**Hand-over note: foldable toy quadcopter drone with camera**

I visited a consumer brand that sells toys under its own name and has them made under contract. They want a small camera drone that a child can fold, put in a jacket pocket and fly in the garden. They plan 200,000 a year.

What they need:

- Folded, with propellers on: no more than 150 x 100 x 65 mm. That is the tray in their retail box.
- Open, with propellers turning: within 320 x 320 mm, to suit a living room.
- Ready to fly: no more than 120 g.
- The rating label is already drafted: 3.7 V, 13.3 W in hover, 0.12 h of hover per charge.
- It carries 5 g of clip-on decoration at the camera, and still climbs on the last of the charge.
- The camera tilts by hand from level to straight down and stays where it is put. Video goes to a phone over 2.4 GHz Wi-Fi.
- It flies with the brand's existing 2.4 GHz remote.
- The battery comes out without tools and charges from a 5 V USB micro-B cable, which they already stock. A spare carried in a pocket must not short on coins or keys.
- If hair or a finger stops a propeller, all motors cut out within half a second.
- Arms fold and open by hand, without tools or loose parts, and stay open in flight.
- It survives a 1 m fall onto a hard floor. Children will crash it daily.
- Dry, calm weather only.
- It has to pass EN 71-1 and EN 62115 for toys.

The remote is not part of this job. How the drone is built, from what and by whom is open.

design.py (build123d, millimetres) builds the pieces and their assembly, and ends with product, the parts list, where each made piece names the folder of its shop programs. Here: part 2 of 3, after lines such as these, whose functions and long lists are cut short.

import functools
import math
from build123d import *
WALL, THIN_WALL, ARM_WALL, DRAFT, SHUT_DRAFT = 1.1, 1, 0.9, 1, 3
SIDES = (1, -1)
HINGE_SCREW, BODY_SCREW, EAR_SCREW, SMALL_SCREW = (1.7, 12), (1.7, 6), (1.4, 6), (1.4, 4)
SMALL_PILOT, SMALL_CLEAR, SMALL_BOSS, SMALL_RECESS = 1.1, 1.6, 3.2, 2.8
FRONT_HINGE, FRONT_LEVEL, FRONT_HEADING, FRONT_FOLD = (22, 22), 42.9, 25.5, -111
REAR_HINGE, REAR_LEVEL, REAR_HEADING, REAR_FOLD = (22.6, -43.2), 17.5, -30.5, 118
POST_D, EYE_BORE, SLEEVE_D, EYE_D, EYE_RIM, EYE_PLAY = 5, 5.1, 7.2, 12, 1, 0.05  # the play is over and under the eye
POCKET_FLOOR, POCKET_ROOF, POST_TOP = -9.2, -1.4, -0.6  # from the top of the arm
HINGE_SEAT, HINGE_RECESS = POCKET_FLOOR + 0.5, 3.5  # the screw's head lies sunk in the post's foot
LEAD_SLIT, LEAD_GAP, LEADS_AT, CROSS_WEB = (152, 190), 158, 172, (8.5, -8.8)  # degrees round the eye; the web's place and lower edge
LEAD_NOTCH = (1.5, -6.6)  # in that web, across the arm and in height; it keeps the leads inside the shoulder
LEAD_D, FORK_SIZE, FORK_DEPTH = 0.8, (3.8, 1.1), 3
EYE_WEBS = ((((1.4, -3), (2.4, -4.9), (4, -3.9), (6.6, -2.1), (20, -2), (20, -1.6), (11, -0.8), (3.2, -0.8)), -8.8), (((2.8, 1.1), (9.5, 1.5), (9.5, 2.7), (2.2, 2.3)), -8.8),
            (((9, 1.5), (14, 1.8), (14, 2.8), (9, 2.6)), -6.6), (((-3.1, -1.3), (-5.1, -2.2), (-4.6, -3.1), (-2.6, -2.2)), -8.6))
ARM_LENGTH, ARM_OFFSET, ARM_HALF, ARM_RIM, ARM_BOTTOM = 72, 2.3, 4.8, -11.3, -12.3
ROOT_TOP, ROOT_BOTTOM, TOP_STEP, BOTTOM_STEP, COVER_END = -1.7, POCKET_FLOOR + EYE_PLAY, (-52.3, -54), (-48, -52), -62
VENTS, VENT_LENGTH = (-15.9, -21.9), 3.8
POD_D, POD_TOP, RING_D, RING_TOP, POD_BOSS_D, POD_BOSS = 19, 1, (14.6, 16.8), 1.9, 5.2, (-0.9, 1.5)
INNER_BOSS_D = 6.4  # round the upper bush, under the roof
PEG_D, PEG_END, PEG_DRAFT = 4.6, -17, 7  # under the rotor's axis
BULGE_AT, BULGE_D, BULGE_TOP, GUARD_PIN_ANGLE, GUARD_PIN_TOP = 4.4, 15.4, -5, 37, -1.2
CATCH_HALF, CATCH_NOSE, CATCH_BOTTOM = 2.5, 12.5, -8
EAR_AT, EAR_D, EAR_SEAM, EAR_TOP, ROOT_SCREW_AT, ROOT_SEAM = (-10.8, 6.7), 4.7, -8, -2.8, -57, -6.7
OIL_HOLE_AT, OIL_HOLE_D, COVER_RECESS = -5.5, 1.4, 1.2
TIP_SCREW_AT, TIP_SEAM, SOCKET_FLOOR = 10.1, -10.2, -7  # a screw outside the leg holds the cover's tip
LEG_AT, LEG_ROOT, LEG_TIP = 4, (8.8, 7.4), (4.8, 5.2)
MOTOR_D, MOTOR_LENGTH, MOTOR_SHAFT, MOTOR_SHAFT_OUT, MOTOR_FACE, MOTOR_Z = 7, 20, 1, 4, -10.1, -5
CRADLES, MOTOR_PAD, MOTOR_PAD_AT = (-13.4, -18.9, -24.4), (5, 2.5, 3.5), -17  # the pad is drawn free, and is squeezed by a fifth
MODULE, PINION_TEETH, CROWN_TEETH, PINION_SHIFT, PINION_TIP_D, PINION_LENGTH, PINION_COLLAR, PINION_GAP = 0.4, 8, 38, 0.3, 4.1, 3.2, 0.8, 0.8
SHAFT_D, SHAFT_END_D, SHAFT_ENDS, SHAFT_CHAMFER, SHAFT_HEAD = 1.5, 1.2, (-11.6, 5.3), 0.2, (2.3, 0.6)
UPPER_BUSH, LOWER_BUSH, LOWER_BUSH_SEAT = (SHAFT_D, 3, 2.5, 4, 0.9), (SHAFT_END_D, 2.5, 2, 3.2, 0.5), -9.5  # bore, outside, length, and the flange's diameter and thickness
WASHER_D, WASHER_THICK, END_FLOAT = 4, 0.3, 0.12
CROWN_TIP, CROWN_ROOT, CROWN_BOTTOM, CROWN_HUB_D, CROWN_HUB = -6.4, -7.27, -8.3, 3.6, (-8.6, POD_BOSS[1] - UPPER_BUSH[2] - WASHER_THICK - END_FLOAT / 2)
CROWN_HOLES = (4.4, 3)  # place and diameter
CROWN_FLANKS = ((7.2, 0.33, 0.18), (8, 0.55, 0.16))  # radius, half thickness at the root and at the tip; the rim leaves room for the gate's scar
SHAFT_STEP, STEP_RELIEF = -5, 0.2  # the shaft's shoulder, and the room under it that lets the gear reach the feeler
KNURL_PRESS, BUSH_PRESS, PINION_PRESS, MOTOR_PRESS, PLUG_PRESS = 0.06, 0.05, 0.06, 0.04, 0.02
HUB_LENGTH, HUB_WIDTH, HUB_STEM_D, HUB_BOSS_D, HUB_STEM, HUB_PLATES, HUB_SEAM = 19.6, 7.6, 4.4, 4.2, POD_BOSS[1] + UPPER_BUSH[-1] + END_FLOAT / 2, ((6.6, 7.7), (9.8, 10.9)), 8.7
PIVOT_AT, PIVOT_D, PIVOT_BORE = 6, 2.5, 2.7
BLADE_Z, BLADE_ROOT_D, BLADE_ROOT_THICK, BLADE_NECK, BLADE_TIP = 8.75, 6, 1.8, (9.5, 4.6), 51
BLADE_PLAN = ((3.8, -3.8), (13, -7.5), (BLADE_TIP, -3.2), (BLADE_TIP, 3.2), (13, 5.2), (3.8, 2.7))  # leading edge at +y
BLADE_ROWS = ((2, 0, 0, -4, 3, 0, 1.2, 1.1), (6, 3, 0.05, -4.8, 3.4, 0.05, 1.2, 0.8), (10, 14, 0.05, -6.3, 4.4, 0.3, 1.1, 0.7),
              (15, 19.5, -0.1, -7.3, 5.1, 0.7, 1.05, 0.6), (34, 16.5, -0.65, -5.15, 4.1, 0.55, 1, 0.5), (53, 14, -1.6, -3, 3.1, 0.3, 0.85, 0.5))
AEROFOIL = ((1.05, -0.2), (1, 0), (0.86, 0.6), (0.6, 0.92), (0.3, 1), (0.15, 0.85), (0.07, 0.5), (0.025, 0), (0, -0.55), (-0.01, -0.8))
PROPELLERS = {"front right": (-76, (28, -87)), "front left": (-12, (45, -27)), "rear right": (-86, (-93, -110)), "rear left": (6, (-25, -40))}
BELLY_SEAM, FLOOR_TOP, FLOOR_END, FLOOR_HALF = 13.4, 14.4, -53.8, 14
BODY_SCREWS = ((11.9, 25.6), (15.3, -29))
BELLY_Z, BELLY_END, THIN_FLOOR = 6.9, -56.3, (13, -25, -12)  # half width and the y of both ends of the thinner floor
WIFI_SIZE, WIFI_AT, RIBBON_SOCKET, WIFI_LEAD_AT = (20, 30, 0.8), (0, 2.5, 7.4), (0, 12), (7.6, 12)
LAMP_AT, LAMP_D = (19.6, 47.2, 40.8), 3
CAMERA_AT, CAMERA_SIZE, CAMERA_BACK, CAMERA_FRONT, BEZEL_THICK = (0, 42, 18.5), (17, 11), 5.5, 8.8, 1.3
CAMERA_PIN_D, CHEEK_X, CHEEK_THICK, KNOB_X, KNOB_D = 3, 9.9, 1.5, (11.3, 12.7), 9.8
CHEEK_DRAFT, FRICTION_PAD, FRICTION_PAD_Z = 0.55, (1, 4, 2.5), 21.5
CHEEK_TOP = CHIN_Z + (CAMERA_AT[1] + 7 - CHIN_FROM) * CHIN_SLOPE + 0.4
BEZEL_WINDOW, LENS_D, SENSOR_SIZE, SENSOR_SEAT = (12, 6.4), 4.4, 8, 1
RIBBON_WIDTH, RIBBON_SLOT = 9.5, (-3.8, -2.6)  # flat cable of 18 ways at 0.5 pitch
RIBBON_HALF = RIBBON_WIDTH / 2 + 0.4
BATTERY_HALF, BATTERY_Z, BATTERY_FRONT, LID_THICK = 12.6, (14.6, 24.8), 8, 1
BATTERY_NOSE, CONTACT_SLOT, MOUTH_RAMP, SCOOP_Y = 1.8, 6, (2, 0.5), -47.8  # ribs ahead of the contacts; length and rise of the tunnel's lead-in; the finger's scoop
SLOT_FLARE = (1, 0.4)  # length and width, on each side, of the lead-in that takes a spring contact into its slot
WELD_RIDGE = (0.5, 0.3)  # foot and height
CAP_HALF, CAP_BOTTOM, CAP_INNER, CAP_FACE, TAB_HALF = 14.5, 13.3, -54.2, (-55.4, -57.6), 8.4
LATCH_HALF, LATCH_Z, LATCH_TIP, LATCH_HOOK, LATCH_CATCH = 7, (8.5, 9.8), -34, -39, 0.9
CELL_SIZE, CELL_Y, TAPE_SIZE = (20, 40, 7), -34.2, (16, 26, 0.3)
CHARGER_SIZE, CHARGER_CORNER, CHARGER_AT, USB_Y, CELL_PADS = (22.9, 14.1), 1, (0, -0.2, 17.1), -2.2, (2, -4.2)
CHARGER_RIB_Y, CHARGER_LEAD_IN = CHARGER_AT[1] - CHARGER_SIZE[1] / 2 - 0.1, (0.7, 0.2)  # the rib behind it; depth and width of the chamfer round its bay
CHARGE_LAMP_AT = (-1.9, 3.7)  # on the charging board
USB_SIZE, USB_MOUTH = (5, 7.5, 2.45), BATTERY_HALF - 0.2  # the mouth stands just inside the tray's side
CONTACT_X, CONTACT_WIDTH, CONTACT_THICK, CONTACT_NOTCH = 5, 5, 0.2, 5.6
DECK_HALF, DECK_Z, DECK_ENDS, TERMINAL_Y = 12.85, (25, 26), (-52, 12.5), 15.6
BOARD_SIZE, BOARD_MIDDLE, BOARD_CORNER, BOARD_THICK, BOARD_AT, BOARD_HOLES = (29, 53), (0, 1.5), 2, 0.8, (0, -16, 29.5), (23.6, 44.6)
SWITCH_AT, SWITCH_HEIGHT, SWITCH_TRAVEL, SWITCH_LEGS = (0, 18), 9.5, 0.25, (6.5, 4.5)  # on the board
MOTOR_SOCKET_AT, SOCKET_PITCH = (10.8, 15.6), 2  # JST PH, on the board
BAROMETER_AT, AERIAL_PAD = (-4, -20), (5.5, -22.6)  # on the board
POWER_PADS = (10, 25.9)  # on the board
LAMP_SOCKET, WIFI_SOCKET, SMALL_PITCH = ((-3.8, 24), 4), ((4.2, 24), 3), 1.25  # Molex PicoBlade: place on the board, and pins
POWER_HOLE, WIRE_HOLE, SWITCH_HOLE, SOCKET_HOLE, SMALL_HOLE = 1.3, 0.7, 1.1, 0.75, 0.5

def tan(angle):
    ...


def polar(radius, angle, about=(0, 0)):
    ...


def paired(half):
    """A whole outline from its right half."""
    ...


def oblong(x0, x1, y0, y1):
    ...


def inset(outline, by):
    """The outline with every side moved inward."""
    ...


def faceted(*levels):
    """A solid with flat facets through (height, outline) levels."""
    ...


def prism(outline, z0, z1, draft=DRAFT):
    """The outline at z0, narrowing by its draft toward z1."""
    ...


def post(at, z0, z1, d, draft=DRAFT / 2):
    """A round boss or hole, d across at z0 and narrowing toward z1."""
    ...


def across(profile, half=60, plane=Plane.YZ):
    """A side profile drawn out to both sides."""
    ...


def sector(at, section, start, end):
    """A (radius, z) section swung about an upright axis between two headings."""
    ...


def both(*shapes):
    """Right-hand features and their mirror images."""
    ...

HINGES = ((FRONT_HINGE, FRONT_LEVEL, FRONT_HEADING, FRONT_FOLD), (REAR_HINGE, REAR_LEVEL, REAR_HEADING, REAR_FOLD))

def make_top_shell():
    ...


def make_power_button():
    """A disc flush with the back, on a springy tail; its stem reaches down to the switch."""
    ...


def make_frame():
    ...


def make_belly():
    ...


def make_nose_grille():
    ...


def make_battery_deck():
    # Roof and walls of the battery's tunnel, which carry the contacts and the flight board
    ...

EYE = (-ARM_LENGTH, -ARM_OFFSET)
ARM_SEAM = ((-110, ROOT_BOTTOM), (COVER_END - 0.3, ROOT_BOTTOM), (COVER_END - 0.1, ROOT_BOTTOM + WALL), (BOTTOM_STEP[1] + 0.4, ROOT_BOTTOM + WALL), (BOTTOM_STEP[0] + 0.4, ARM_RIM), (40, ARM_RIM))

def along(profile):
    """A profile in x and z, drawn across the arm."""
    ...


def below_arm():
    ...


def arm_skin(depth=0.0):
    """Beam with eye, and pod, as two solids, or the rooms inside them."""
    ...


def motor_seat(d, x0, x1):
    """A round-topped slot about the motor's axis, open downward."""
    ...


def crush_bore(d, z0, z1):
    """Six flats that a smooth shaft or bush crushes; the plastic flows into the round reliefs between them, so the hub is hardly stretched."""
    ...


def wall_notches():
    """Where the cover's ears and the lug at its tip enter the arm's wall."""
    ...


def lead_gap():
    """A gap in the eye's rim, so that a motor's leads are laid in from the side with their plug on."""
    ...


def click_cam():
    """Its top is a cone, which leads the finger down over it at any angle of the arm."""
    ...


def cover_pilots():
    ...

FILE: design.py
@functools.cache
def make_arm_a():
    """Front right and rear left; it folds clockwise."""
    beam, pod = arm_skin()
    channel, gear_room = arm_skin(ARM_WALL)
    (x, y), motor_end = EAR_AT, MOTOR_FACE - MOTOR_LENGTH
    inner = EYE_D / 2 - EYE_RIM
    with BuildPart() as arm:
        add(pod.fillet(0.5, pod.edges().group_by(Axis.Z)[-1]))
        add(beam)
        # Socket and pins for a propeller guard
        add(post((BULGE_AT, 0), ARM_RIM, BULGE_TOP, BULGE_D, DRAFT))
        catch = oblong(POD_D / 2, CATCH_NOSE, -CATCH_HALF, CATCH_HALF)
        add([prism(catch, CATCH_BOTTOM, BULGE_TOP), faceted((TIP_SEAM, oblong(POD_D / 2, BULGE_AT + BULGE_D / 2, 0.1 - CATCH_HALF, CATCH_HALF - 0.1)), (CATCH_BOTTOM, catch))])
        for s in SIDES:
            pin = post(polar(POD_D / 2 - 0.1, s * GUARD_PIN_ANGLE), BULGE_TOP - 0.5, GUARD_PIN_TOP, 2, DRAFT)
            add(pin.fillet(0.5, pin.edges().group_by(Axis.Z)[-1]))
        socket = post((BULGE_AT, 0), ARM_RIM, BULGE_TOP, BULGE_D - 2, -DRAFT / 2) - post((0, 0), ARM_RIM, BULGE_TOP, POD_D - 0.02, DRAFT)
        add(socket & prism(oblong(5, 15, -3.2, 3.2), BULGE_TOP, SOCKET_FLOOR), mode=Mode.SUBTRACT)
        # Rim on the pod's roof
        with BuildSketch(Plane.XZ) as ring:
            Polygon((RING_D[0] / 2 - 0.2, POD_TOP - 0.1), (RING_D[1] / 2, POD_TOP - 0.1), (RING_D[1] / 2 - 0.1, RING_TOP), (RING_D[0] / 2, RING_TOP), align=None)
            fillet(ring.vertices().group_by(Axis.Y)[-1], 0.4)
        revolve(axis=Axis.Z)
        # Screw bosses beside the beam
        for s in SIDES:
            boss = post((x, s * y), EAR_SEAM, EAR_TOP, SMALL_BOSS, DRAFT)
            add([boss.fillet(0.6, boss.edges().group_by(Axis.Z)[-1]), prism(oblong(x - 1, x + 1, s * 4, s * y), EAR_SEAM, EAR_TOP - 0.7)])
        # Hollow it; a wall between pod and channel stops the motor, and webs tie the eye's sleeve in
        add([channel - along(oblong(MOTOR_FACE, 5, -20, 5)), gear_room], mode=Mode.SUBTRACT)
        add([prism(oblong(at - 0.5, at + 0.5, -4, 4), -0.5, MOTOR_Z, DRAFT / 2) for at in CRADLES])
        add(prism(oblong(motor_end - 1.2, motor_end - 0.1, -4, 4), -0.5, MOTOR_Z + 1.6, DRAFT / 2))
        add([motor_seat(MOTOR_D - MOTOR_PRESS, motor_end - 0.1, MOTOR_FACE), motor_seat(PINION_TIP_D + 1.2, MOTOR_FACE, -6)], mode=Mode.SUBTRACT)
        add([post((0, 0), POD_TOP - 0.5, z, d, DRAFT) for z, d in zip(POD_BOSS, (INNER_BOSS_D, POD_BOSS_D))])
        add([post(EYE, ROOT_TOP - 0.5, ROOT_BOTTOM, SLEEVE_D + 0.1), post((ROOT_SCREW_AT, 0), ROOT_TOP - 0.5, ROOT_SEAM, SMALL_BOSS)])
        add([prism(outline, ROOT_TOP - 0.5, bottom, DRAFT / 2).moved(Location(EYE)) for outline, bottom in EYE_WEBS])
        web_x, (notch_y, notch_z) = EYE[0] + CROSS_WEB[0], LEAD_NOTCH
        web = prism(oblong(web_x - 0.6, web_x + 0.6, 0.5 - ARM_HALF, ARM_HALF - 0.5), ROOT_TOP - 0.5, CROSS_WEB[1], DRAFT / 2)
        add(web - prism(oblong(web_x - 1, web_x + 1, notch_y - LEAD_D - 0.05, notch_y + LEAD_D + 0.05), notch_z, ARM_RIM, -DRAFT / 2))
        add([below_arm(), *wall_notches()], mode=Mode.SUBTRACT)
        # Cam of the click, and the slit through which the motor's leads come up
        add(click_cam())
        add([sector(EYE, oblong(SLEEVE_D / 2 + 0.1, inner - 0.1, ROOT_TOP - 2, 0), *LEAD_SLIT), lead_gap()], mode=Mode.SUBTRACT)
        # Bores, pilot holes and the motor's cooling slots
        add([post(EYE, ROOT_TOP, ROOT_BOTTOM, EYE_BORE, -DRAFT / 2), crush_bore(UPPER_BUSH[1] - BUSH_PRESS, *POD_BOSS), post((OIL_HOLE_AT, 0), -1, 2, OIL_HOLE_D, 0)], mode=Mode.SUBTRACT)
        add([post((ROOT_SCREW_AT, 0), ROOT_SEAM, 0, SMALL_PILOT, 0), *cover_pilots()], mode=Mode.SUBTRACT)
        with BuildSketch():
            with Locations(*[(at, 0) for at in VENTS]):
                Rectangle(VENT_LENGTH, 2 * (ARM_HALF - THIN_WALL) - 0.4)
        extrude(amount=-ARM_WALL, mode=Mode.SUBTRACT)
        with Locations((*EYE, ROOT_BOTTOM)):
            Cone(EYE_BORE / 2 + 0.3, EYE_BORE / 2, 0.3, align=(Align.CENTER, Align.CENTER, Align.MIN), mode=Mode.SUBTRACT)
        add(post((0, 0), POD_BOSS[1], POD_TOP, UPPER_BUSH[1] + 0.4, 28), mode=Mode.SUBTRACT)
    return arm.part


def make_arm_b():
    """Front left and rear right; it folds anticlockwise."""
    with BuildPart() as arm:
        add(make_arm_a())
        mirror(about=Plane.XZ, mode=Mode.REPLACE)
    return arm.part


COVER_UNDERSIDE = ((BOTTOM_STEP[1], ROOT_BOTTOM), (BOTTOM_STEP[0], ARM_BOTTOM), (40, ARM_BOTTOM))


def leg_section(z, length, width):
    """Flat toward the body, round at the outer side."""
    with BuildSketch(Plane((LEG_AT, 0, z))) as section:
        Rectangle(length, width)
        fillet(section.vertices().group_by(Axis.X)[-1], 0.44 * width)
        fillet(section.vertices().group_by(Axis.X)[0], 0.12 * width)
    return section.sketch


def leg_core():
    """The hollow in the leg, which stays clear of the bush's seat."""
    levels = ((2 - FRONT_LEVEL, ((2.9, 1.6), (4.5, 1.6), (5.5, 0.7))), (ARM_RIM, ((POD_BOSS_D / 2 + 0.05, 2.7), (5.6, 2.7), (7.3, 1.2))))
    return faceted(*((z, [*half, *((x, -y) for x, y in reversed(half))]) for z, half in levels))


def peg_core(grow=0.0):
    return post((0, 0), ARM_RIM, PEG_END + WALL - grow, LOWER_BUSH[1] - 0.2 + 2 * grow, 4)


def cover_screw_holes():
    x, y = EAR_AT
    seats = (((x, y), ARM_BOTTOM, EAR_SEAM), ((x, -y), ARM_BOTTOM, EAR_SEAM), ((TIP_SCREW_AT, 0), ARM_BOTTOM, TIP_SEAM), ((ROOT_SCREW_AT, 0), ROOT_BOTTOM, ROOT_SEAM))
    return [hole for at, bottom, top in seats for hole in (post(at, bottom, bottom + COVER_RECESS, SMALL_RECESS, 0), post(at, bottom, top, SMALL_CLEAR + 0.08))]


def pod_cover(leg):
    x, y = EAR_AT
    with BuildPart() as cover:
        with BuildSketch(Plane.XY.offset(ARM_BOTTOM)):
            Circle(POD_D / 2)
            with Locations((BULGE_AT, 0)):
                Circle(BULGE_D / 2)
            Rectangle(-COVER_END, 2 * ARM_HALF - 0.12, align=(Align.MAX, Align.CENTER))
        extrude(amount=8)
        add(along([(COVER_END, ROOT_BOTTOM), *COVER_UNDERSIDE, (40, ARM_RIM), *ARM_SEAM[4:2:-1], (COVER_END, ARM_SEAM[2][1])]), mode=Mode.INTERSECT)
        # Ears and the lug at the tip, which also line it up with the arm
        for s in SIDES:
            add([post((x, s * y), ARM_BOTTOM, EAR_SEAM, EAR_D, DRAFT), prism(oblong(x - 1.55, x + 1.55, s * 3.8, s * y), ARM_BOTTOM, EAR_SEAM)])
        add(post((BULGE_AT, 0), ARM_RIM, TIP_SEAM, BULGE_D, DRAFT) & prism(oblong(POD_D / 2 - 1.6, 15, -CATCH_HALF, CATCH_HALF), ARM_RIM, 0))
        # Spigot in the pod, bush seat, two ribs that lead a knock on the pod past the screws, and the root screw's well
        spigot = POD_D / 2 - ARM_WALL - 0.1
        add(sector((0, 0), ((spigot - 1, ARM_RIM), (spigot, ARM_RIM), (spigot - 0.02, ARM_RIM + 0.9), (spigot - 0.3, ARM_RIM + 1.2), (spigot - 0.98, ARM_RIM + 1.2)), -115, 115))
        add(post((0, 0), ARM_RIM, LOWER_BUSH_SEAT, POD_BOSS_D, DRAFT))
        crest, inner = CROWN_BOTTOM - 0.5, MOTOR_PAD[1] / 2 + 0.15
        profile = along([(-25, ARM_RIM), (-19, crest), (-3.4, crest), (-2.4, LOWER_BUSH_SEAT - 0.1), (0, LOWER_BUSH_SEAT - 0.1), (0, ARM_RIM)])
        add([profile & prism(oblong(-40, 5, s * inner, s * (inner + WALL)), ARM_RIM, crest, DRAFT / 2) for s in SIDES])
        add(post((ROOT_SCREW_AT, 0), ROOT_BOTTOM + 0.5, ROOT_SEAM, SMALL_RECESS + 2, DRAFT))
        if leg:
            loft([leg_section(-FRONT_LEVEL, *LEG_TIP), leg_section(ARM_BOTTOM, *LEG_ROOT)], ruled=True)
            add(leg_core(), mode=Mode.SUBTRACT)
        # Hollow peg under the bush
        peg = post((0, 0), ARM_BOTTOM, PEG_END, PEG_D, PEG_DRAFT)
        add(peg.fillet(0.6, peg.edges().group_by(Axis.Z)[0]))
        _, bush_d, bush_length, *_ = LOWER_BUSH
        add([crush_bore(bush_d - BUSH_PRESS, LOWER_BUSH_SEAT, LOWER_BUSH_SEAT - bush_length - 0.2), post((0, 0), LOWER_BUSH_SEAT, LOWER_BUSH_SEAT - 0.5, bush_d + 0.4, 28), peg_core()], mode=Mode.SUBTRACT)
        add(cover_screw_holes(), mode=Mode.SUBTRACT)
    return cover.part


def make_front_pod_cover():
    return pod_cover(leg=True)


def make_rear_pod_cover():
    return pod_cover(leg=False)


# ---------------------------------------------------------------- Rotor drive
def make_motor_can():
    """Coreless motor 7 x 20: front face on z = 0."""
    with BuildPart() as can:
        Cylinder(MOTOR_D / 2, MOTOR_LENGTH, align=(Align.CENTER, Align.CENTER, Align.MAX))
        fillet(can.edges().group_by(Axis.Z)[-1], 0.4)
        with Locations((0, 0, 0.2)):
            Cylinder(1.25, 0.6)
        with Locations((0, 0, -MOTOR_LENGTH)):
            Cylinder(MOTOR_D / 2 - 0.5, 0.8, mode=Mode.SUBTRACT)
        with Locations((0, 0, 0.5)):
            Hole(MOTOR_SHAFT / 2 + 0.03, MOTOR_LENGTH - 1.5)
    return can.part


def make_motor_shaft():
    with BuildPart() as shaft:
        with Locations((0, 0, MOTOR_SHAFT_OUT)):
            Cylinder(MOTOR_SHAFT / 2, MOTOR_SHAFT_OUT + MOTOR_LENGTH - 3, align=(Align.CENTER, Align.CENTER, Align.MAX))
        chamfer(shaft.edges().group_by(Axis.Z)[-1], 0.1)
    return shaft.part


def make_motor_pad():
    """Stuck to the pod cover, it presses the motor into its cradles."""
    with BuildPart() as pad:
        Box(*MOTOR_PAD, align=(Align.CENTER, Align.CENTER, Align.MIN))
    return pad.part


def make_pinion():
    """Involute, 20 degrees; a tooth points along +x. A flat anvil presses it flush with the shaft's end, 0.3 clear of the motor's bearing."""
    pitch = MODULE * PINION_TEETH / 2
    base, root, tip = pitch * math.cos(math.radians(20)), pitch - MODULE * (1.25 - PINION_SHIFT), PINION_TIP_D / 2
    involute = lambda r: math.sqrt((r / base) ** 2 - 1) - math.acos(base / r)
    half = lambda r: math.degrees((math.pi / 2 + 2 * PINION_SHIFT * tan(20) - 0.15) / PINION_TEETH + involute(pitch) - involute(max(r, base)))
    with BuildPart() as pinion:
        with BuildSketch():
            with BuildLine():
                for k in range(PINION_TEETH):
                    at, step = k * 360 / PINION_TEETH, 360 / PINION_TEETH
                    for s in SIDES:
                        Line(*(polar(r, at + s * half(r)) for r in (root, base)))
                        ThreePointArc(*(polar(r, at + s * half(r)) for r in (base, (base + tip) / 2, tip)))
                    Line(polar(tip, at - half(tip)), polar(tip, at + half(tip)))
                    Line(polar(root, at + half(root)), polar(root, at + step - half(root)))
            make_face()
        extrude(amount=PINION_LENGTH)
        add(post((0, 0), 0, PINION_COLLAR, PINION_TIP_D + 0.1, 0))
        add([crush_bore(MOTOR_SHAFT - PINION_PRESS, 0, PINION_LENGTH), post((0, 0), 0, 0.3, MOTOR_SHAFT + 0.2, 25)], mode=Mode.SUBTRACT)
    return pinion.part


def make_crown_gear():
    """Face gear: the flanks lean further toward the rim, as the pinion generates them."""
    with BuildPart() as gear:
        add(post((0, 0), CROWN_BOTTOM, CROWN_ROOT, 2 * CROWN_FLANKS[1][0] + 0.06, 0))
        add([post((0, 0), CROWN_ROOT - 0.5, z, CROWN_HUB_D) for z in CROWN_HUB])
        tooth = Solid.make_loft([Wire.make_polygon([(r, -root, CROWN_ROOT), (r, root, CROWN_ROOT), (r, tip, CROWN_TIP), (r, -tip, CROWN_TIP)]) for r, root, tip in CROWN_FLANKS], ruled=True)
        with PolarLocations(0, CROWN_TEETH):
            add(tooth)
        # The cone at the foot of the counterbore leads the knurl in, and stays clear of the shaft's shoulder
        foot = SHAFT_STEP - STEP_RELIEF
        mouth = foot + (SHAFT_D - SHAFT_END_D) / 2
        add([post((0, 0), *CROWN_HUB, SHAFT_END_D - KNURL_PRESS, 0), post((0, 0), mouth, foot - 0.1, SHAFT_D, 45), post((0, 0), mouth, CROWN_HUB[1], SHAFT_D, 0)], mode=Mode.SUBTRACT)
        with Locations((0, 0, CROWN_ROOT)), PolarLocations(CROWN_HOLES[0], 4):
            Hole(CROWN_HOLES[1] / 2)
    return gear.part


def shaft_profile():
    """Radius and height, from the lower end up to the head."""
    (low, high), (head, thick), end, journal = SHAFT_ENDS, SHAFT_HEAD, SHAFT_END_D / 2, SHAFT_D / 2
    return [(0, low), (end - SHAFT_CHAMFER, low), (end, low + SHAFT_CHAMFER), (end, SHAFT_STEP), (journal, SHAFT_STEP + journal - end), (journal, high - thick - 0.15),
            (journal + 0.15, high - thick), (head / 2 - 0.15, high - thick), (head / 2, high - thick + 0.15), (head / 2, high - 0.15), (head / 2 - 0.15, high), (0, high)]


def make_rotor_shaft():
    """The lower hub is moulded over its head. It goes in from above: the gear's knurl, 1.3 over the crests, passes the 1.54 bore of the upper bush."""
    # Knurled under the gear and inside the hub; it is drawn plain
    with BuildPart() as shaft:
        with BuildSketch(Plane.XZ):
            Polygon(*shaft_profile(), align=None)
        revolve(axis=Axis.Z)
    return shaft.part


def flanged_bush(bore, d, length, flange_d, flange):
    """The underside of its flange is on z = 0."""
    with BuildPart() as bush:
        add([post((0, 0), 0, flange, flange_d, 0), post((0, 0), 0, -length, d, 0)])
        chamfer(bush.edges().group_by(Axis.Z)[0] + bush.edges().group_by(Axis.Z)[-1], 0.15)
        Hole(bore / 2 + 0.02)
    return bush.part


def make_upper_bush():
    return flanged_bush(*UPPER_BUSH)


def make_lower_bush():
    return flanged_bush(*LOWER_BUSH)


def make_thrust_washer():
    """It is wider than the bush, so the pod's boss would take the lift if the bush ever rose by 0.1."""
    with BuildPart() as washer:
        with BuildSketch():
            Circle(WASHER_D / 2)
            Circle(SHAFT_D / 2 + 0.05, mode=Mode.SUBTRACT)
        extrude(amount=WASHER_THICK)
    return washer.part


# ---------------------------------------------------------------- Propeller
PIVOTS = ((PIVOT_AT, 0), (-PIVOT_AT, 0))


def make_lower_hub():
    """Moulded over the shaft's head and knurl. Its stem runs on the upper bush's flange, and keeps the gear up in mesh."""
    bottom, top = HUB_PLATES[0]
    with BuildPart() as hub:
        with BuildSketch(Plane.XY.offset(bottom)):
            SlotOverall(HUB_LENGTH, HUB_WIDTH)
            with Locations(*PIVOTS):
                Circle(PIVOT_BORE / 2, mode=Mode.SUBTRACT)
        extrude(amount=top - bottom)
        fillet(hub.faces().sort_by(Axis.Z)[0].outer_wire().edges(), 0.4)
        add([post((0, 0), bottom, HUB_STEM, HUB_STEM_D, DRAFT), post((0, 0), top, HUB_SEAM, HUB_BOSS_D, 0)])
        add([make_rotor_shaft(), post((0, 0), SHAFT_ENDS[1], HUB_SEAM, SMALL_PILOT, 0)], mode=Mode.SUBTRACT)
    return hub.part


def make_upper_hub():
    bottom, top = HUB_PLATES[1]
    with BuildPart() as hub:
        with BuildSketch(Plane.XY.offset(bottom)):
            SlotOverall(HUB_LENGTH, HUB_WIDTH)
        extrude(amount=top - bottom)
        fillet(hub.edges().group_by(Axis.Z)[-1], 0.5)
        add([post((0, 0), bottom, HUB_SEAM, HUB_BOSS_D, 0), *(post(at, bottom, HUB_PLATES[0][0] + 0.2, PIVOT_D, 0) for at in PIVOTS)])
        chamfer(hub.edges().group_by(Axis.Z)[0], 0.3)
        with Locations((0, 0, top)):
            CounterBoreHole(SMALL_CLEAR / 2, SMALL_RECESS / 2, top - bottom)
    return hub.part

def blade_section(x, row, side):
    """All under the aerofoil's upper (1), mean (0) or lower (-1) line."""
    _, pitch, height, tail, nose, camber, thick, edge = row
    line = []
    for share, swell in AEROFOIL:
        y = nose - share * (nose - tail)
        line.append(Vector(x, y, height + y * tan(pitch) + 4 * camber * share * (1 - share) + side * (edge + swell * (thick - edge)) / 2))
    skirt = [line[-1], Vector(x, 20, line[-1].Z), Vector(x, 20, -20), Vector(x, -20, -20), Vector(x, -20, line[0].Z), line[0]]
    return Wire([Edge.make_spline(line, parameters=[-share for share, _ in AEROFOIL]), *Wire.make_polygon(skirt, close=False).edges()])


def under_blade(side):
    """The twist at the root, and the long taper beyond it."""
    sections = [blade_section(row[0], row, side) for row in BLADE_ROWS]
    return Solid.make_loft(sections[:4]) + Solid.make_loft(sections[3:])


@functools.cache
def make_blade_a():
    """Turns anticlockwise seen from above; its pivot is the z axis."""
    with BuildPart() as blade:
        with BuildSketch() as plan:
            Polygon(*BLADE_PLAN, align=None)
            corners = plan.vertices().group_by(Axis.X)
            for group, radius in zip(corners, (0.8, 9, 2.2)):
                fillet([v for v in plan.vertices() if any(v.distance_to(c) < 0.01 for c in group)], radius)
        extrude(amount=8, both=True)
        add(under_blade(1), mode=Mode.INTERSECT)
        add(under_blade(-1), mode=Mode.SUBTRACT)
        with BuildSketch():
            Circle(BLADE_ROOT_D / 2)
            with Locations((BLADE_NECK[0] / 2, 0)):
                SlotOverall(*BLADE_NECK)
            Circle(PIVOT_BORE / 2, mode=Mode.SUBTRACT)
        extrude(amount=BLADE_ROOT_THICK / 2, both=True)
    return blade.part


def make_blade_b():
    """Turns clockwise."""
    with BuildPart() as blade:
        add(make_blade_a())
        mirror(about=Plane.XZ, mode=Mode.REPLACE)
    return blade.part


# ---------------------------------------------------------------- Camera: z looks forward, the pivot is the x axis
def camera_outline(grow=0.0):
    return RectangleRounded(CAMERA_SIZE[0] + 2 * grow, CAMERA_SIZE[1] + 2 * grow, 1.8 + grow, mode=Mode.PRIVATE)


def make_camera_housing():
    with BuildPart() as housing:
        with BuildSketch() as waist:
            add(camera_outline())
        extrude(amount=CAMERA_FRONT, taper=DRAFT / 2)
        extrude(waist.sketch, amount=-CAMERA_BACK, taper=DRAFT)
        fillet(housing.edges().group_by(Axis.Z)[0], 1.5)
        with BuildSketch(Plane.XY.offset(CAMERA_FRONT)):
            add(camera_outline(-WALL))
        extrude(amount=WALL - CAMERA_FRONT - CAMERA_BACK, taper=DRAFT / 2, mode=Mode.SUBTRACT)
        fillet(housing.edges(Select.LAST).group_by(Axis.Z)[0], 0.5)
        # Stub pins with their round knobs
        with BuildSketch():
            wall, (inner, outer) = CAMERA_SIZE[0] / 2 - 0.5, KNOB_X
            Polygon((wall, 0), (outer, 0), (outer - 0.15, KNOB_D / 2 - 0.6), (outer - 0.6, KNOB_D / 2), (inner + 0.1, KNOB_D / 2), (inner, CAMERA_PIN_D / 2), (wall, CAMERA_PIN_D / 2), align=None)
        revolve(axis=Axis.X)
        mirror(about=Plane.YZ)
        # Ribs that seat the camera module, and the slot for its ribbon
        x = SENSOR_SIZE / 2
        floor, wall = WALL / 2 - CAMERA_BACK, CAMERA_SIZE[0] / 2 - WALL + 0.1
        rib = across([(x - 1.1, floor), (x - 1, SENSOR_SEAT), (x + 0.05, SENSOR_SEAT), (x + 0.15, SENSOR_SEAT + 2), (wall, SENSOR_SEAT + 2), (wall, floor)], 10, Plane.XZ)
        add(both(*(rib & prism(oblong(0, 10, y - 0.58, y + 0.58), floor, CAMERA_FRONT, DRAFT / 2) for y in (-1.8, 1.8))))
        add(prism(oblong(-RIBBON_HALF, RIBBON_HALF, *RIBBON_SLOT), -CAMERA_BACK, -CAMERA_BACK + WALL, 0), mode=Mode.SUBTRACT)
    return housing.part


def make_camera_bezel():
    with BuildPart() as bezel:
        with BuildSketch(Plane.XY.offset(CAMERA_FRONT)):
            add(camera_outline(-0.05))
        extrude(amount=BEZEL_THICK)
        fillet(bezel.edges().group_by(Axis.Z)[-1], 0.5)
        with BuildSketch(Plane.XY.offset(CAMERA_FRONT)):
            add(camera_outline(-WALL - 0.06))
        extrude(amount=-1.4, taper=2 * DRAFT)
        with BuildSketch(Plane.XY.offset(CAMERA_FRONT + BEZEL_THICK)):
            RectangleRounded(*BEZEL_WINDOW, 1.5)
        extrude(amount=-BEZEL_THICK - 1.4, taper=2 * DRAFT, mode=Mode.SUBTRACT)
    return bezel.part


def make_camera_module():
    """Sensor, lens barrel and the dark mask that shows in the bezel."""
    with BuildPart() as module:
        with BuildSketch(Plane.XY.offset(SENSOR_SEAT)):
            Rectangle(SENSOR_SIZE, SENSOR_SIZE)
        extrude(amount=3.4)
        add(post((0, 0), 4.4, CAMERA_FRONT - 0.6, 5.6, 0))
        with BuildSketch(Plane.XY.offset(CAMERA_FRONT - 0.6)):
            RectangleRounded(BEZEL_WINDOW[0] - 0.5, BEZEL_WINDOW[1] - 0.5, 1.4)
        extrude(amount=1)
        with BuildSketch(Plane.XY.offset(CAMERA_FRONT + 0.4)):
            RectangleRounded(7, LENS_D - 0.4, 1.2)
        extrude(amount=-0.4, mode=Mode.SUBTRACT)
        add(post((0, 0), CAMERA_FRONT, CAMERA_FRONT - 1, LENS_D - 1, 35), mode=Mode.SUBTRACT)
    return module.part


def make_friction_pad():
    """Stuck to a cheek of the frame and squeezed against the camera; its sticky face is on x = 0."""
    with BuildPart() as pad:
        Box(*FRICTION_PAD, align=(Align.MAX, Align.CENTER, Align.CENTER))
    return pad.part


def make_wifi_board():
    with BuildPart() as board:
        Box(*WIFI_SIZE, align=(Align.CENTER, Align.CENTER, Align.MIN))
        with BuildSketch(Plane.XY.offset(WIFI_SIZE[2])):
            with Locations((0, -4)):
                Rectangle(13, 13)  # radio under its can
            with Locations(RIBBON_SOCKET):
                Rectangle(RIBBON_WIDTH + 3, 3.5)  # socket for the ribbon; the board comes with its lead on
        extrude(amount=1.8)
    return board.part


# ---------------------------------------------------------------- Battery module
TRAY_RIM, TRAY_FLOOR = BATTERY_Z[1] - LID_THICK, BATTERY_Z[0] + 1


def tray_notches():
    """Recess for the lid, and notches for the charging socket and the two contacts."""
    top = BATTERY_Z[1] + 1
    return [prism(oblong(-BATTERY_HALF - 0.1, BATTERY_HALF + 0.1, CAP_INNER - 1.1, -40), TRAY_RIM, top, -SHUT_DRAFT),
            prism(oblong(BATTERY_HALF - 1.3, BATTERY_HALF + 0.5, USB_Y - 4.2, USB_Y + 4.2), CHARGER_AT[2] + 0.4, top, -SHUT_DRAFT),
            *both(prism(oblong(CONTACT_X - CONTACT_NOTCH / 2, CONTACT_X + CONTACT_NOTCH / 2, BATTERY_FRONT - 2, BATTERY_FRONT + 0.5), TRAY_RIM - 0.6, top, -SHUT_DRAFT))]


def tray_room(depth=1.0):
    return prism(oblong(depth - BATTERY_HALF, BATTERY_HALF - depth, CAP_INNER - 1.6 * (depth > 0) + depth * 0.6, BATTERY_FRONT - depth), TRAY_RIM, BATTERY_Z[0] + depth, DRAFT / 2)


def charger_lead_in(z):
    """The chamfer round the charging board's bay, on an edge at this height."""
    (depth, width), bay = CHARGER_LEAD_IN, oblong(THIN_WALL - BATTERY_HALF, BATTERY_HALF - THIN_WALL, CHARGER_RIB_Y, BATTERY_FRONT - THIN_WALL)
    return faceted((z - 2 * depth, inset(bay, width)), (z, inset(bay, -width)))


def latch_gap():
    """The right half of the gap between floor and latch, with draft for a side core."""
    return Plane.YZ.location * prism(oblong(CAP_INNER - 0.1, LATCH_TIP + 0.5, LATCH_Z[1], BATTERY_Z[0]), 0, 30, -DRAFT / 2)


def make_battery_tray():
    bottom, top = BATTERY_Z
    low, high = LATCH_Z
    with BuildPart() as tray:
        add(prism(oblong(-BATTERY_HALF, BATTERY_HALF, CAP_INNER - 1.5, BATTERY_FRONT), TRAY_RIM, bottom, DRAFT / 2))
        # Nose: its chamfers lead it into the tunnel, and the contacts lie 1.6 deep in its two slots, where no coin bridges them
        back, nose = BATTERY_FRONT - 0.5, BATTERY_FRONT + BATTERY_NOSE
        plan = prism(paired([(BATTERY_HALF, back), (BATTERY_HALF, BATTERY_FRONT), (BATTERY_HALF - BATTERY_NOSE, nose)]), TRAY_RIM, bottom, DRAFT / 2)
        (run, flare), half = SLOT_FLARE, CONTACT_SLOT / 2
        flared = paired([(half, BATTERY_FRONT), (half, nose - run), (half + 2 * flare, nose + run)])
        slots = [*([(s * CONTACT_X + x, y) for x, y in flared] for s in SIDES), oblong(-0.8, 0.8, BATTERY_FRONT, nose + 1)]
        ribs = plan & across([(back, bottom), (BATTERY_FRONT, bottom), (nose + 1, bottom + BATTERY_NOSE + 1), (nose + 1, top), (back, top)])
        add(ribs.cut(*(prism(slot, TRAY_RIM, bottom, -DRAFT / 2) for slot in slots)))
        # End cap with its finger tab
        side = across([(CAP_INNER - 0.1, BELLY_Z), (CAP_INNER, CAP_BOTTOM), (CAP_INNER + 0.15, top), (CAP_FACE[1], top), (CAP_FACE[0], BELLY_Z)])
        add([side & prism(oblong(-CAP_HALF, CAP_HALF, -70, 0), top, CAP_BOTTOM), side & prism(oblong(-TAB_HALF, TAB_HALF, -70, 0), CAP_BOTTOM, BELLY_Z)])
        add([tray_room(), charger_lead_in(TRAY_RIM), *tray_notches(), *both(latch_gap())], mode=Mode.SUBTRACT)
        # Latch: its hook is also the pad that frees it
        hook = REAR_LEVEL + POCKET_FLOOR - LATCH_CATCH
        add(across([(CAP_INNER - 0.5, low), (LATCH_HOOK, low), (LATCH_HOOK, hook), (LATCH_TIP - 2.2, hook), (LATCH_TIP, low + 0.2), (LATCH_TIP, high), (CAP_INNER - 0.5, high)], LATCH_HALF))
        # Ledges for the charging board
        _, y, z = CHARGER_AT
        add(both(prism(oblong(9.6, BATTERY_HALF - 0.6, y + 3.5, y + 4.5), TRAY_FLOOR, z), prism(oblong(9.6, BATTERY_HALF - 0.6, y - 6.6, y - 5.6), TRAY_FLOOR, z)))
        add(prism(oblong(-BATTERY_HALF + 0.6, BATTERY_HALF - 0.6, CHARGER_RIB_Y - THIN_WALL, CHARGER_RIB_Y), TRAY_FLOOR, z + 1.5) - charger_lead_in(z + 1.5))
    return tray.part


def make_battery_lid():
    inner = BATTERY_HALF - 1.08
    with BuildPart() as lid:
        add(prism(oblong(-BATTERY_HALF, BATTERY_HALF, CAP_INNER - 1, BATTERY_FRONT), TRAY_RIM, BATTERY_Z[1], 2 * DRAFT))
        chamfer(lid.edges().group_by(Axis.Z)[-1].sort_by(Axis.Y)[-1], 0.4)
        add(both(prism(oblong(inner - 1, inner, CAP_INNER + 1, USB_Y - 6), TRAY_RIM, TRAY_RIM - 1.2, 3 * DRAFT)))  # lips that place it for the weld
        # Energy directors on both sides, drawn as moulded: the horn melts them into the tray's rim
        (foot, height), middle = WELD_RIDGE, BATTERY_HALF - THIN_WALL / 2
        ridge = across([(middle - foot / 2, TRAY_RIM), (middle, TRAY_RIM - height), (middle + foot / 2, TRAY_RIM)], 70, Plane.XZ)
        add(both(*(ridge & across(oblong(*span, 0, 30)) for span in ((CAP_INNER - 0.5, USB_Y - 5), (USB_Y + 5, BATTERY_FRONT - 0.5)))))
        add(prism(oblong(inner + 0.08, BATTERY_HALF - 0.02, USB_Y - 4.1, USB_Y + 4.1), TRAY_RIM, CHARGER_AT[2] + 4.1, DRAFT / 2))  # closes the wall over the socket
        add(both(post((10, CHARGER_AT[1] + 4.6), TRAY_RIM, CHARGER_AT[2] + BOARD_THICK + 0.05, 1.7)))  # hold the board down
        add(post((CHARGE_LAMP_AT[0], CHARGER_AT[1] + CHARGE_LAMP_AT[1]), TRAY_RIM, BATTERY_Z[1], 1.2, 0), mode=Mode.SUBTRACT)  # shows the charging lamp
    return lid.part


def make_cell():
    with BuildPart() as cell:
        Box(*CELL_SIZE, align=(Align.CENTER, Align.CENTER, Align.MIN))
        fillet(cell.edges().filter_by(Axis.Y), 1.5)
    return cell.part


def make_cell_tape():
    with BuildPart() as tape:
        Box(*TAPE_SIZE, align=(Align.CENTER, Align.CENTER, Align.MIN))
    return tape.part


# Contacts, bent from strip
CLIP_RADIUS, CLIP_FACE, CLIP_BACK, CLIP_PIN = 0.3, 7.5, 4.6, (1, 2.4)
LEAF_RADIUS, LEAF_TAIL, LEAF_BENDS, LEAF_LEGS, LEAF_PRELOAD = 0.6, 4.9, (72, 50), (9, 8.2, 1.4), 8  # pressed back 1.2 mm with about 1 N
LEAD_HOLE_Y, LEAD_HOLE_D = TERMINAL_Y + 3.2, 1.2
CLIP_TOP = TRAY_RIM - 0.6
CLIP_PIN_Y = BATTERY_FRONT - 3.3
CLIP_SPAN = BATTERY_FRONT - CLIP_PIN_Y - CONTACT_THICK / 2 - 2 * CLIP_RADIUS
LEAF_START = TERMINAL_Y + LEAF_TAIL


def strip(start, heading, runs, radius):
    """The side view of a bent strip, from straights and (angle,) bends; its thickness lies to the left."""
    left, right, at = [], [], start
    for run in runs:
        if isinstance(run, tuple):
            angle, way = run[0], math.copysign(90, run[0])
            centre = polar(radius + CONTACT_THICK * (angle > 0), heading + way, at)
            for edges, r in ((right, radius + CONTACT_THICK * (angle > 0)), (left, radius + CONTACT_THICK * (angle < 0))):
                edges.append(Edge.make_three_point_arc(*(polar(r, heading - way + t * angle, centre) for t in (0, 0.5, 1))))
            at, heading = tuple(right[-1] @ 1)[:2], heading + angle
        else:
            end = polar(run, heading, at)
            right.append(Edge.make_line(at, end))
            left.append(Edge.make_line(*(polar(CONTACT_THICK, heading + 90, p) for p in (at, end))))
            at = end
    return Face(Wire([*right, *left, Edge.make_line(right[0] @ 0, left[0] @ 0), Edge.make_line(right[-1] @ 1, left[-1] @ 1)]))


def make_battery_contact():
    """A clip over the tray's front wall, with a pin down into the charging board."""
    side = strip((CLIP_PIN_Y + CONTACT_THICK / 2, CLIP_TOP - CLIP_BACK - CLIP_PIN[1]), 90, (CLIP_BACK + CLIP_PIN[1], (-90,), CLIP_SPAN, (-90,), CLIP_FACE), CLIP_RADIUS)
    with BuildPart() as contact:
        with BuildSketch(Plane.YZ):
            add(side)
        extrude(amount=CONTACT_WIDTH / 2, both=True)
        add(both(prism(oblong(CLIP_PIN[0] / 2, CONTACT_WIDTH, CLIP_PIN_Y - 1, CLIP_PIN_Y + 1), CLIP_TOP - CLIP_BACK, 10, 0)), mode=Mode.SUBTRACT)
    return contact.part


def make_spring_contact():
    """Screwed on the deck; its leaf leans back against the battery. The lead is soldered into the second hole."""
    side = strip((LEAF_START, DECK_Z[1] + CONTACT_THICK), 180, (LEAF_LEGS[0], (LEAF_BENDS[0],), LEAF_LEGS[1], (LEAF_BENDS[1],), LEAF_LEGS[2]), LEAF_RADIUS)
    with BuildPart() as contact:
        with BuildSketch(Plane.YZ):
            add(side)
        extrude(amount=CONTACT_WIDTH / 2, both=True)
        add([post((0, TERMINAL_Y), DECK_Z[1] - 1, DECK_Z[1] + 1, SMALL_CLEAR, 0), post((0, LEAD_HOLE_Y), DECK_Z[1] - 1, DECK_Z[1] + 1, LEAD_HOLE_D, 0)], mode=Mode.SUBTRACT)
    return contact.part


def make_charging_board():
    with BuildPart() as board:
        with BuildSketch():
            RectangleRounded(*CHARGER_SIZE, CHARGER_CORNER)
            with Locations(*paired([(CONTACT_X, CLIP_PIN_Y - CHARGER_AT[1]), CELL_PADS])):
                Circle(POWER_HOLE / 2, mode=Mode.SUBTRACT)
        extrude(amount=BOARD_THICK)
    return board.part


def make_usb_socket():
    """USB micro-B, soldered flat on z = 0; its mouth is on x = 0 and looks along +x."""
    with BuildPart() as socket:
        Box(*USB_SIZE, align=(Align.MAX, Align.CENTER, Align.MIN))
        with Locations((0, 0, 0.3)):
            Box(4.4, 6.9, 1.85, align=(Align.MAX, Align.CENTER, Align.MIN), mode=Mode.SUBTRACT)
        with Locations((-0.9, 0, 1.2)):
            Box(3.8, 3.8, 0.6, align=(Align.MAX, Align.CENTER, Align.MIN))  # tongue with the five pins
    return socket.part


# ---------------------------------------------------------------- Flight board and what stands on it
# Socket places on the board and their headings: front right, front left, rear right, rear left
MOTOR_SOCKETS = [((x * MOTOR_SOCKET_AT[0], y * MOTOR_SOCKET_AT[1]), 90 * x) for y in SIDES for x in SIDES]


def make_flight_board():
    with BuildPart() as board:
        with BuildSketch():
            with Locations(BOARD_MIDDLE):
                RectangleRounded(*BOARD_SIZE, BOARD_CORNER)
            with GridLocations(*BOARD_HOLES, 2, 2):
                Circle(SMALL_CLEAR / 2, mode=Mode.SUBTRACT)
            with Locations(SWITCH_AT), GridLocations(*SWITCH_LEGS, 2, 2):
                Circle(SWITCH_HOLE / 2, mode=Mode.SUBTRACT)
            with Locations(*[Location(at, turn) for at, turn in MOTOR_SOCKETS]), GridLocations(SOCKET_PITCH, 0, 2, 1):
                Circle(SOCKET_HOLE / 2, mode=Mode.SUBTRACT)
            with Locations(*paired([POWER_PADS])):
                Circle(POWER_HOLE / 2, mode=Mode.SUBTRACT)
            for at, pins in (LAMP_SOCKET, WIFI_SOCKET):
                with Locations(at), GridLocations(SMALL_PITCH, 0, pins, 1):
                    Circle(SMALL_HOLE / 2, mode=Mode.SUBTRACT)
            with Locations(AERIAL_PAD):
                Circle(WIRE_HOLE / 2, mode=Mode.SUBTRACT)
        extrude(amount=BOARD_THICK)
    return board.part


def make_switch_body():
    """Tactile switch 6 x 6, standing on z = 0."""
    with BuildPart() as body:
        Box(6, 6, 3.5, align=(Align.CENTER, Align.CENTER, Align.MIN))
        with Locations((0, 0, 3.5)):
            Hole(1.85, 1.3)
        with GridLocations(*SWITCH_LEGS, 2, 2), Locations((0, 0, -1.1)):
            Box(0.55, 0.7, 4.8)
    return body.part


def make_switch_plunger():
    with BuildPart() as plunger:
        add(post((0, 0), 2.7, SWITCH_HEIGHT, 3.5, 0))
        chamfer(plunger.edges().group_by(Axis.Z)[-1], 0.15)
    return plunger.part


def make_motor_socket():
    """JST B2B-PH-K; the slot in its wall keys the plug."""
    with BuildPart() as socket:
        with Locations((0, -0.55, 3)):
            Box(5.9, 4.5, 6)
        with Locations((0, -0.55, 3.8)):
            Box(4.9, 3.5, 4.4, mode=Mode.SUBTRACT)
        with Locations((0, 1.45, 4.3)):
            Box(1.2, 0.6, 3.4, mode=Mode.SUBTRACT)
        with GridLocations(SOCKET_PITCH, 0, 2, 1), Locations((0, 0, 0.7)):
            Box(0.5, 0.5, 8.2)
    return socket.part


def make_motor_plug():
    """JST PHR-2."""
    with BuildPart() as plug:
        with Locations((0, -0.55, 4.8)):
            Box(4.9 + PLUG_PRESS, 3.5 + PLUG_PRESS, 6.4)
        with Locations((0, -0.55, 7.2)):
            Box(5.8, 4.4, 1.6)
        with Locations((0, 1.4, 4.6)):
            Box(1, 0.5, 3.6)
        with GridLocations(SOCKET_PITCH, 0, 2, 1), Locations((0, 0, 3.2)):
            Box(0.5, 0.5, 3.6, mode=Mode.SUBTRACT)
    return plug.part


def small_socket(pins):
    """Molex PicoBlade 53047, upright; its pins stand off the middle, which keys the plug."""
    length = (pins - 1) * SMALL_PITCH + 3
    with BuildPart() as socket:
        with Locations((0, 0.45, 2.1)):
            Box(length, 3.2, 4.2)
        with Locations((0, 0.45, 2.8)):
            Box(length - 1, 2.2, 2.8, mode=Mode.SUBTRACT)
        with GridLocations(SMALL_PITCH, 0, pins, 1), Locations((0, 0, 0.6)):
            Box(0.32, 0.32, 5.8)
    return socket.part


def small_plug(pins):
    """Molex PicoBlade 51021."""
    length = (pins - 1) * SMALL_PITCH + 3
    with BuildPart() as plug:
        with Locations((0, 0.45, 3.2)):
            Box(length - 1 + PLUG_PRESS, 2.2 + PLUG_PRESS, 3.6)
        with Locations((0, 0.45, 5.2)):
            Box(length, 3.2, 1)
        with GridLocations(SMALL_PITCH, 0, pins, 1), Locations((0, 0, 2.5)):
            Box(0.32, 0.32, 2.4, mode=Mode.SUBTRACT)
    return plug.part


def make_lamp_socket():
    return small_socket(LAMP_SOCKET[1])


def make_lamp_plug():
    return small_plug(LAMP_SOCKET[1])


def make_wifi_socket():
    return small_socket(WIFI_SOCKET[1])


def make_wifi_plug():
    return small_plug(WIFI_SOCKET[1])


def make_barometer_foam():
    with BuildPart() as foam:
        Box(6, 6, 4, align=(Align.CENTER, Align.CENTER, Align.MIN))
        Box(3.2, 3.2, 1.4, align=(Align.CENTER, Align.CENTER, Align.MIN), mode=Mode.SUBTRACT)
    return foam.part


def make_aerial():
    """A quarter wave of stiff insulated wire, standing in its hole and bent back along the tail."""
    with BuildPart() as aerial:
        with BuildLine() as path:
            FilletPolyline((0, 0, 0), (0, 0, 4), (0, -14, 4), (-13, -14, 4), radius=2.4)
        with BuildSketch():
            Circle(0.4)
        sweep(path=path.line)
        add(post((0, 0), 0, -BOARD_THICK - 0.5, WIRE_HOLE - 0.15, 0))
    return aerial.part


def make_lamp():
    """LED 3 mm, flange on z = 0."""
    with BuildPart() as lamp:
        add([post((0, 0), 0, 1, 3.8, 0), post((0, 0), 1, 5.2, LAMP_D, 0)])
        fillet(lamp.edges().group_by(Axis.Z)[-1], 1.4)
        with GridLocations(2.5, 0, 2, 1):
            Box(0.5, 0.5, 4, align=(Align.CENTER, Align.CENTER, Align.MAX))
    return lamp.part


def make_screw(d, length):
    """Pan head with a cross recess; it bears on z = 0."""
    head, height = 1.9 * d, 0.83 * d
    with BuildPart() as screw:
        with BuildSketch(Plane.XZ) as half:
            Polygon((0, -length), (0.15, -length), (d / 2, 0.8 * d - length), (d / 2, 0), (head / 2, 0), (head / 2, height), (0, height), align=None)
            fillet(half.vertices().group_by(Axis.Y)[-1].sort_by(Axis.X)[-1], 0.4 * d)
        revolve(axis=Axis.Z)
        with BuildSketch(Plane.XZ):
            Polygon((-0.55 * d, height), (-0.15 * d, 0.3 * d), (0.15 * d, 0.3 * d), (0.55 * d, height), align=None)
        wing = extrude(amount=0.12 * d, both=True, mode=Mode.SUBTRACT)
        add(wing.rotate(Axis.Z, 90), mode=Mode.SUBTRACT)
    return screw.part


# ---------------------------------------------------------------- Places
class Corner:
    """One arm with its drive and propeller. hand: 1 for arm A and an anticlockwise rotor, -1 for arm B and a clockwise one."""

    def __init__(self, number, name, side, hinge):
        (x, y), self.level, heading, fold = hinge
        self.number, self.name, self.side, self.fold = number, name, side, side * fold
        self.front, self.hand = fold < 0, 1 if self.fold < 0 else -1
        self.hinge = (side * x, y, self.level)
        self.heading = heading if side > 0 else 180 - heading
        self.arm = Location(self.hinge, self.heading) * Pos(ARM_LENGTH, self.hand * ARM_OFFSET, 0)
        self.motor = self.arm * Location(Plane((MOTOR_FACE, 0, MOTOR_Z), x_dir=(0, 0, -1), z_dir=(1, 0, 0)))
        hub_heading, self.swings = PROPELLERS[name]
        self.hub = Location(self.arm.position, hub_heading)
        self.blades = [self.hub * Rot(0, 0, 180 * k) * Pos(PIVOT_AT, 0, BLADE_Z) * Rot(0, 0, swing) for k, swing in enumerate(self.swings)]
        self.socket = Pos(BOARD_AT) * Pos(0, 0, BOARD_THICK) * Location(*MOTOR_SOCKETS[number - 1])
        letter, pair = "A" if self.hand > 0 else "B", 1 if self.front else 2
        self.arm_copy = f"Arm {letter}-{pair}"
        self.cover_copy = f"{'Front' if self.front else 'Rear'} pod cover-{1 if side > 0 else 2}"
        self.blade_copies = [f"Propeller blade {letter}-{2 * pair - 1 + k}" for k in (0, 1)]
        self.seat_copy = "Frame-1" if self.front else "Belly-1"

    def copy(self, piece):
        return f"{piece}-{self.number}"

    def copies(self, piece):
        return [f"{piece}-{2 * self.number - 1 + k}" for k in (0, 1)]


def point(place, *at):
    return [round(v, 3) for v in (place * Pos(*at)).position]


def way(place, *direction):
    return [round(v, 5) for v in ((place * Pos(*direction)).position - place.position).normalized()]


CORNERS = [Corner(1, "front right", 1, HINGES[0]), Corner(2, "front left", -1, HINGES[0]), Corner(3, "rear right", 1, HINGES[1]), Corner(4, "rear left", -1, HINGES[1])]
UPSIDE_DOWN = Rot(180, 0, 0)
CAMERA = Location(Plane(CAMERA_AT, x_dir=(-1, 0, 0), z_dir=(0, 1, 0)))
BOARD_TOP = Pos(BOARD_AT) * Pos(0, 0, BOARD_THICK)
SWITCH, LAMP_PLUG, WIFI_PLUG = (BOARD_TOP * Pos(*at) for at in (SWITCH_AT, LAMP_SOCKET[0], WIFI_SOCKET[0]))
LAMPS = [Pos(s * LAMP_AT[0], *LAMP_AT[1:]) * Rot(-90, 0, 0) for s in SIDES]
PAD_X = CHEEK_X - CHEEK_THICK / 2 + (CHEEK_TOP - FRICTION_PAD_Z) * tan(CHEEK_DRAFT)
FRICTION_PADS = [Pos(s * PAD_X, CAMERA_AT[1], FRICTION_PAD_Z) * Rot(0, 0, 90 - 90 * s) * Rot(0, -CHEEK_DRAFT, 0) for s in SIDES]
UP, DOWN, FORWARD, REARWARD = [0, 0, 1], [0, 0, -1], [0, 1, 0], [0, -1, 0]

if __name__ == "__main__":
    arm_a, arm_b, front_cover, rear_cover = make_arm_a(), make_arm_b(), make_front_pod_cover(), make_rear_pod_cover()
    can, motor_shaft, pinion, crown_gear, rotor_shaft = make_motor_can(), make_motor_shaft(), make_pinion(), make_crown_gear(), make_rotor_shaft()
    washer, lower_hub, upper_hub, blade_a, blade_b = make_thrust_washer(), make_lower_hub(), make_upper_hub(), make_blade_a(), make_blade_b()
    motor_pad, upper_bush, lower_bush = make_motor_pad(), make_upper_bush(), make_lower_bush()
    pad, socket, plug, lamp, clip, leaf = make_friction_pad(), make_motor_socket(), make_motor_plug(), make_lamp(), make_battery_contact(), make_spring_contact()
    hinge_screw, body_screw, ear_screw, small_screw = (make_screw(*size) for size in (HINGE_SCREW, BODY_SCREW, EAR_SCREW, SMALL_SCREW))
    assembly = Compound(children=[
        Location() * make_top_shell(),  # Top shell-1
        Location() * make_power_button(),  # Power button-1
        Location() * make_frame(),  # Frame-1
        Location() * make_belly(),  # Belly-1
        Location() * make_nose_grille(),  # Nose grille-1
        Location() * make_battery_deck(),  # Battery deck-1
        *[c.arm * arm_a for c in CORNERS if c.hand > 0],  # Arm A
        *[c.arm * arm_b for c in CORNERS if c.hand < 0],  # Arm B
        *[c.arm * front_cover for c in CORNERS if c.front],  # Front pod cover
        *[c.arm * rear_cover for c in CORNERS if not c.front],  # Rear pod cover
        *[c.motor * can for c in CORNERS],  # Motor can
        *[c.motor * motor_shaft for c in CORNERS],  # Motor shaft
        *[c.arm * Pos(MOTOR_PAD_AT, 0, ARM_RIM) * motor_pad for c in CORNERS],  # Motor pad
        *[c.motor * Pos(0, 0, PINION_GAP) * pinion for c in CORNERS],  # Pinion
        *[c.arm * Rot(0, 0, 180 / CROWN_TEETH) * crown_gear for c in CORNERS],  # Crown gear
        *[c.arm * rotor_shaft for c in CORNERS],  # Rotor shaft
        *[c.arm * Pos(0, 0, POD_BOSS[1]) * upper_bush for c in CORNERS],  # Bush
        *[c.arm * Pos(0, 0, LOWER_BUSH_SEAT) * lower_bush for c in CORNERS],  # Lower bush
        *[c.arm * Pos(0, 0, CROWN_HUB[1]) * washer for c in CORNERS],  # Thrust washer
        *[c.hub * lower_hub for c in CORNERS],  # Lower hub
        *[c.hub * upper_hub for c in CORNERS],  # Upper hub
        *[place * blade_a for c in CORNERS if c.hand > 0 for place in c.blades],  # Propeller blade A
        *[place * blade_b for c in CORNERS if c.hand < 0 for place in c.blades],  # Propeller blade B
        CAMERA * make_camera_housing(),  # Camera housing-1
        CAMERA * make_camera_bezel(),  # Camera bezel-1
        CAMERA * make_camera_module(),  # Camera module-1
        *[place * pad for place in FRICTION_PADS],  # Friction pad
        Pos(WIFI_AT) * make_wifi_board(),  # Wi-Fi board-1
        *[place * lamp for place in LAMPS],  # Lamp
        Location() * make_battery_tray(),  # Battery tray-1
        Location() * make_battery_lid(),  # Battery lid-1
        Pos(0, CELL_Y, TRAY_FLOOR + TAPE_SIZE[2]) * make_cell(),  # Battery cell-1
        Pos(0, CELL_Y, TRAY_FLOOR) * make_cell_tape(),  # Cell tape-1
        Pos(CHARGER_AT) * make_charging_board(),  # Charging board-1
        Pos(USB_MOUTH, USB_Y, CHARGER_AT[2] + BOARD_THICK) * make_usb_socket(),  # USB socket-1
        *[Pos(s * CONTACT_X, 0, 0) * clip for s in SIDES],  # Battery contact
        *[Pos(s * CONTACT_X, 0, 0) * leaf for s in SIDES],  # Spring contact
        Pos(BOARD_AT) * make_flight_board(),  # Flight board-1
        SWITCH * make_switch_body(),  # Power switch-1
        SWITCH * make_switch_plunger(),  # Switch plunger-1
        *[c.socket * socket for c in CORNERS],  # Motor socket
        *[c.socket * plug for c in CORNERS],  # Motor plug
        LAMP_PLUG * make_lamp_socket(),  # Lamp socket-1
        LAMP_PLUG * make_lamp_plug(),  # Lamp plug-1
        WIFI_PLUG * make_wifi_socket(),  # Wi-Fi socket-1
        WIFI_PLUG * make_wifi_plug(),  # Wi-Fi plug-1
        BOARD_TOP * Pos(*AERIAL_PAD) * make_aerial(),  # Aerial-1
        BOARD_TOP * Pos(*BAROMETER_AT) * make_barometer_foam(),  # Barometer foam-1
        *[Pos(c.hinge) * Pos(0, 0, HINGE_SEAT) * UPSIDE_DOWN * hinge_screw for c in CORNERS],  # Hinge screw
        *[Pos(s * x, y, BELLY_SEAM - WALL) * UPSIDE_DOWN * body_screw for x, y in BODY_SCREWS for s in SIDES],  # Body screw
        *[c.arm * Pos(EAR_AT[0], s * EAR_AT[1], ARM_BOTTOM + COVER_RECESS) * UPSIDE_DOWN * ear_screw for c in CORNERS for s in SIDES],  # Pod screw
        *[c.arm * Pos(ROOT_SCREW_AT, 0, ROOT_BOTTOM + COVER_RECESS) * UPSIDE_DOWN * small_screw for c in CORNERS],  # Root screw
        *[c.arm * Pos(TIP_SCREW_AT, 0, ARM_BOTTOM + COVER_RECESS) * UPSIDE_DOWN * small_screw for c in CORNERS],  # Tip screw
        *[c.hub * Pos(0, 0, HUB_PLATES[1][0]) * small_screw for c in CORNERS],  # Hub screw
        *[BOARD_TOP * place * small_screw for place in GridLocations(*BOARD_HOLES, 2, 2)],  # Board screw
        *[Pos(s * CONTACT_X, TERMINAL_Y, DECK_Z[1] + CONTACT_THICK) * small_screw for s in SIDES],  # Terminal screw
    ])

    def made(folder, material="ABS", finish="#161616 plastic", **more):
        return {"folder": folder, "material": material, "finish": finish, **more}

    def bought(name, material, finish, grams, **more):
        return {"bought": name, "material": material, "finish": finish, "grams": grams, **more}

    def screw(size):
        return {"bought": f"TAPPING {size[0]}x{size[1]}", "finish": "blackened steel"}

    def numbered(piece, count):
        return [f"{piece}-{k + 1}" for k in range(count)]

    MOTOR_NAME, SWITCH_NAME = "coreless motor 7 x 20, shaft 1, 3.7 V, 52000 rpm, 0.7 ohm", "tact switch 6 mm square, 9.5 high, straight legs, 1.6 N"
    RATIO = CROWN_TEETH / PINION_TEETH
    bodies = {"body": ["Frame-1"], "camera": ["Camera housing-1", "Camera bezel-1", "Camera module-1"], "switch plunger": ["Switch plunger-1"],
              "battery": ["Battery tray-1", "Battery lid-1", "Battery cell-1", "Cell tape-1", "Charging board-1", "USB socket-1", *numbered("Battery contact", 2)]}
    joints, joins, stops, couples, limbs, followers, drives, cables, subassemblies = ([] for _ in range(9))

    def straight(c):
        return {f"{c.name} blade {k + 1}": -swing for k, swing in enumerate(c.swings)}
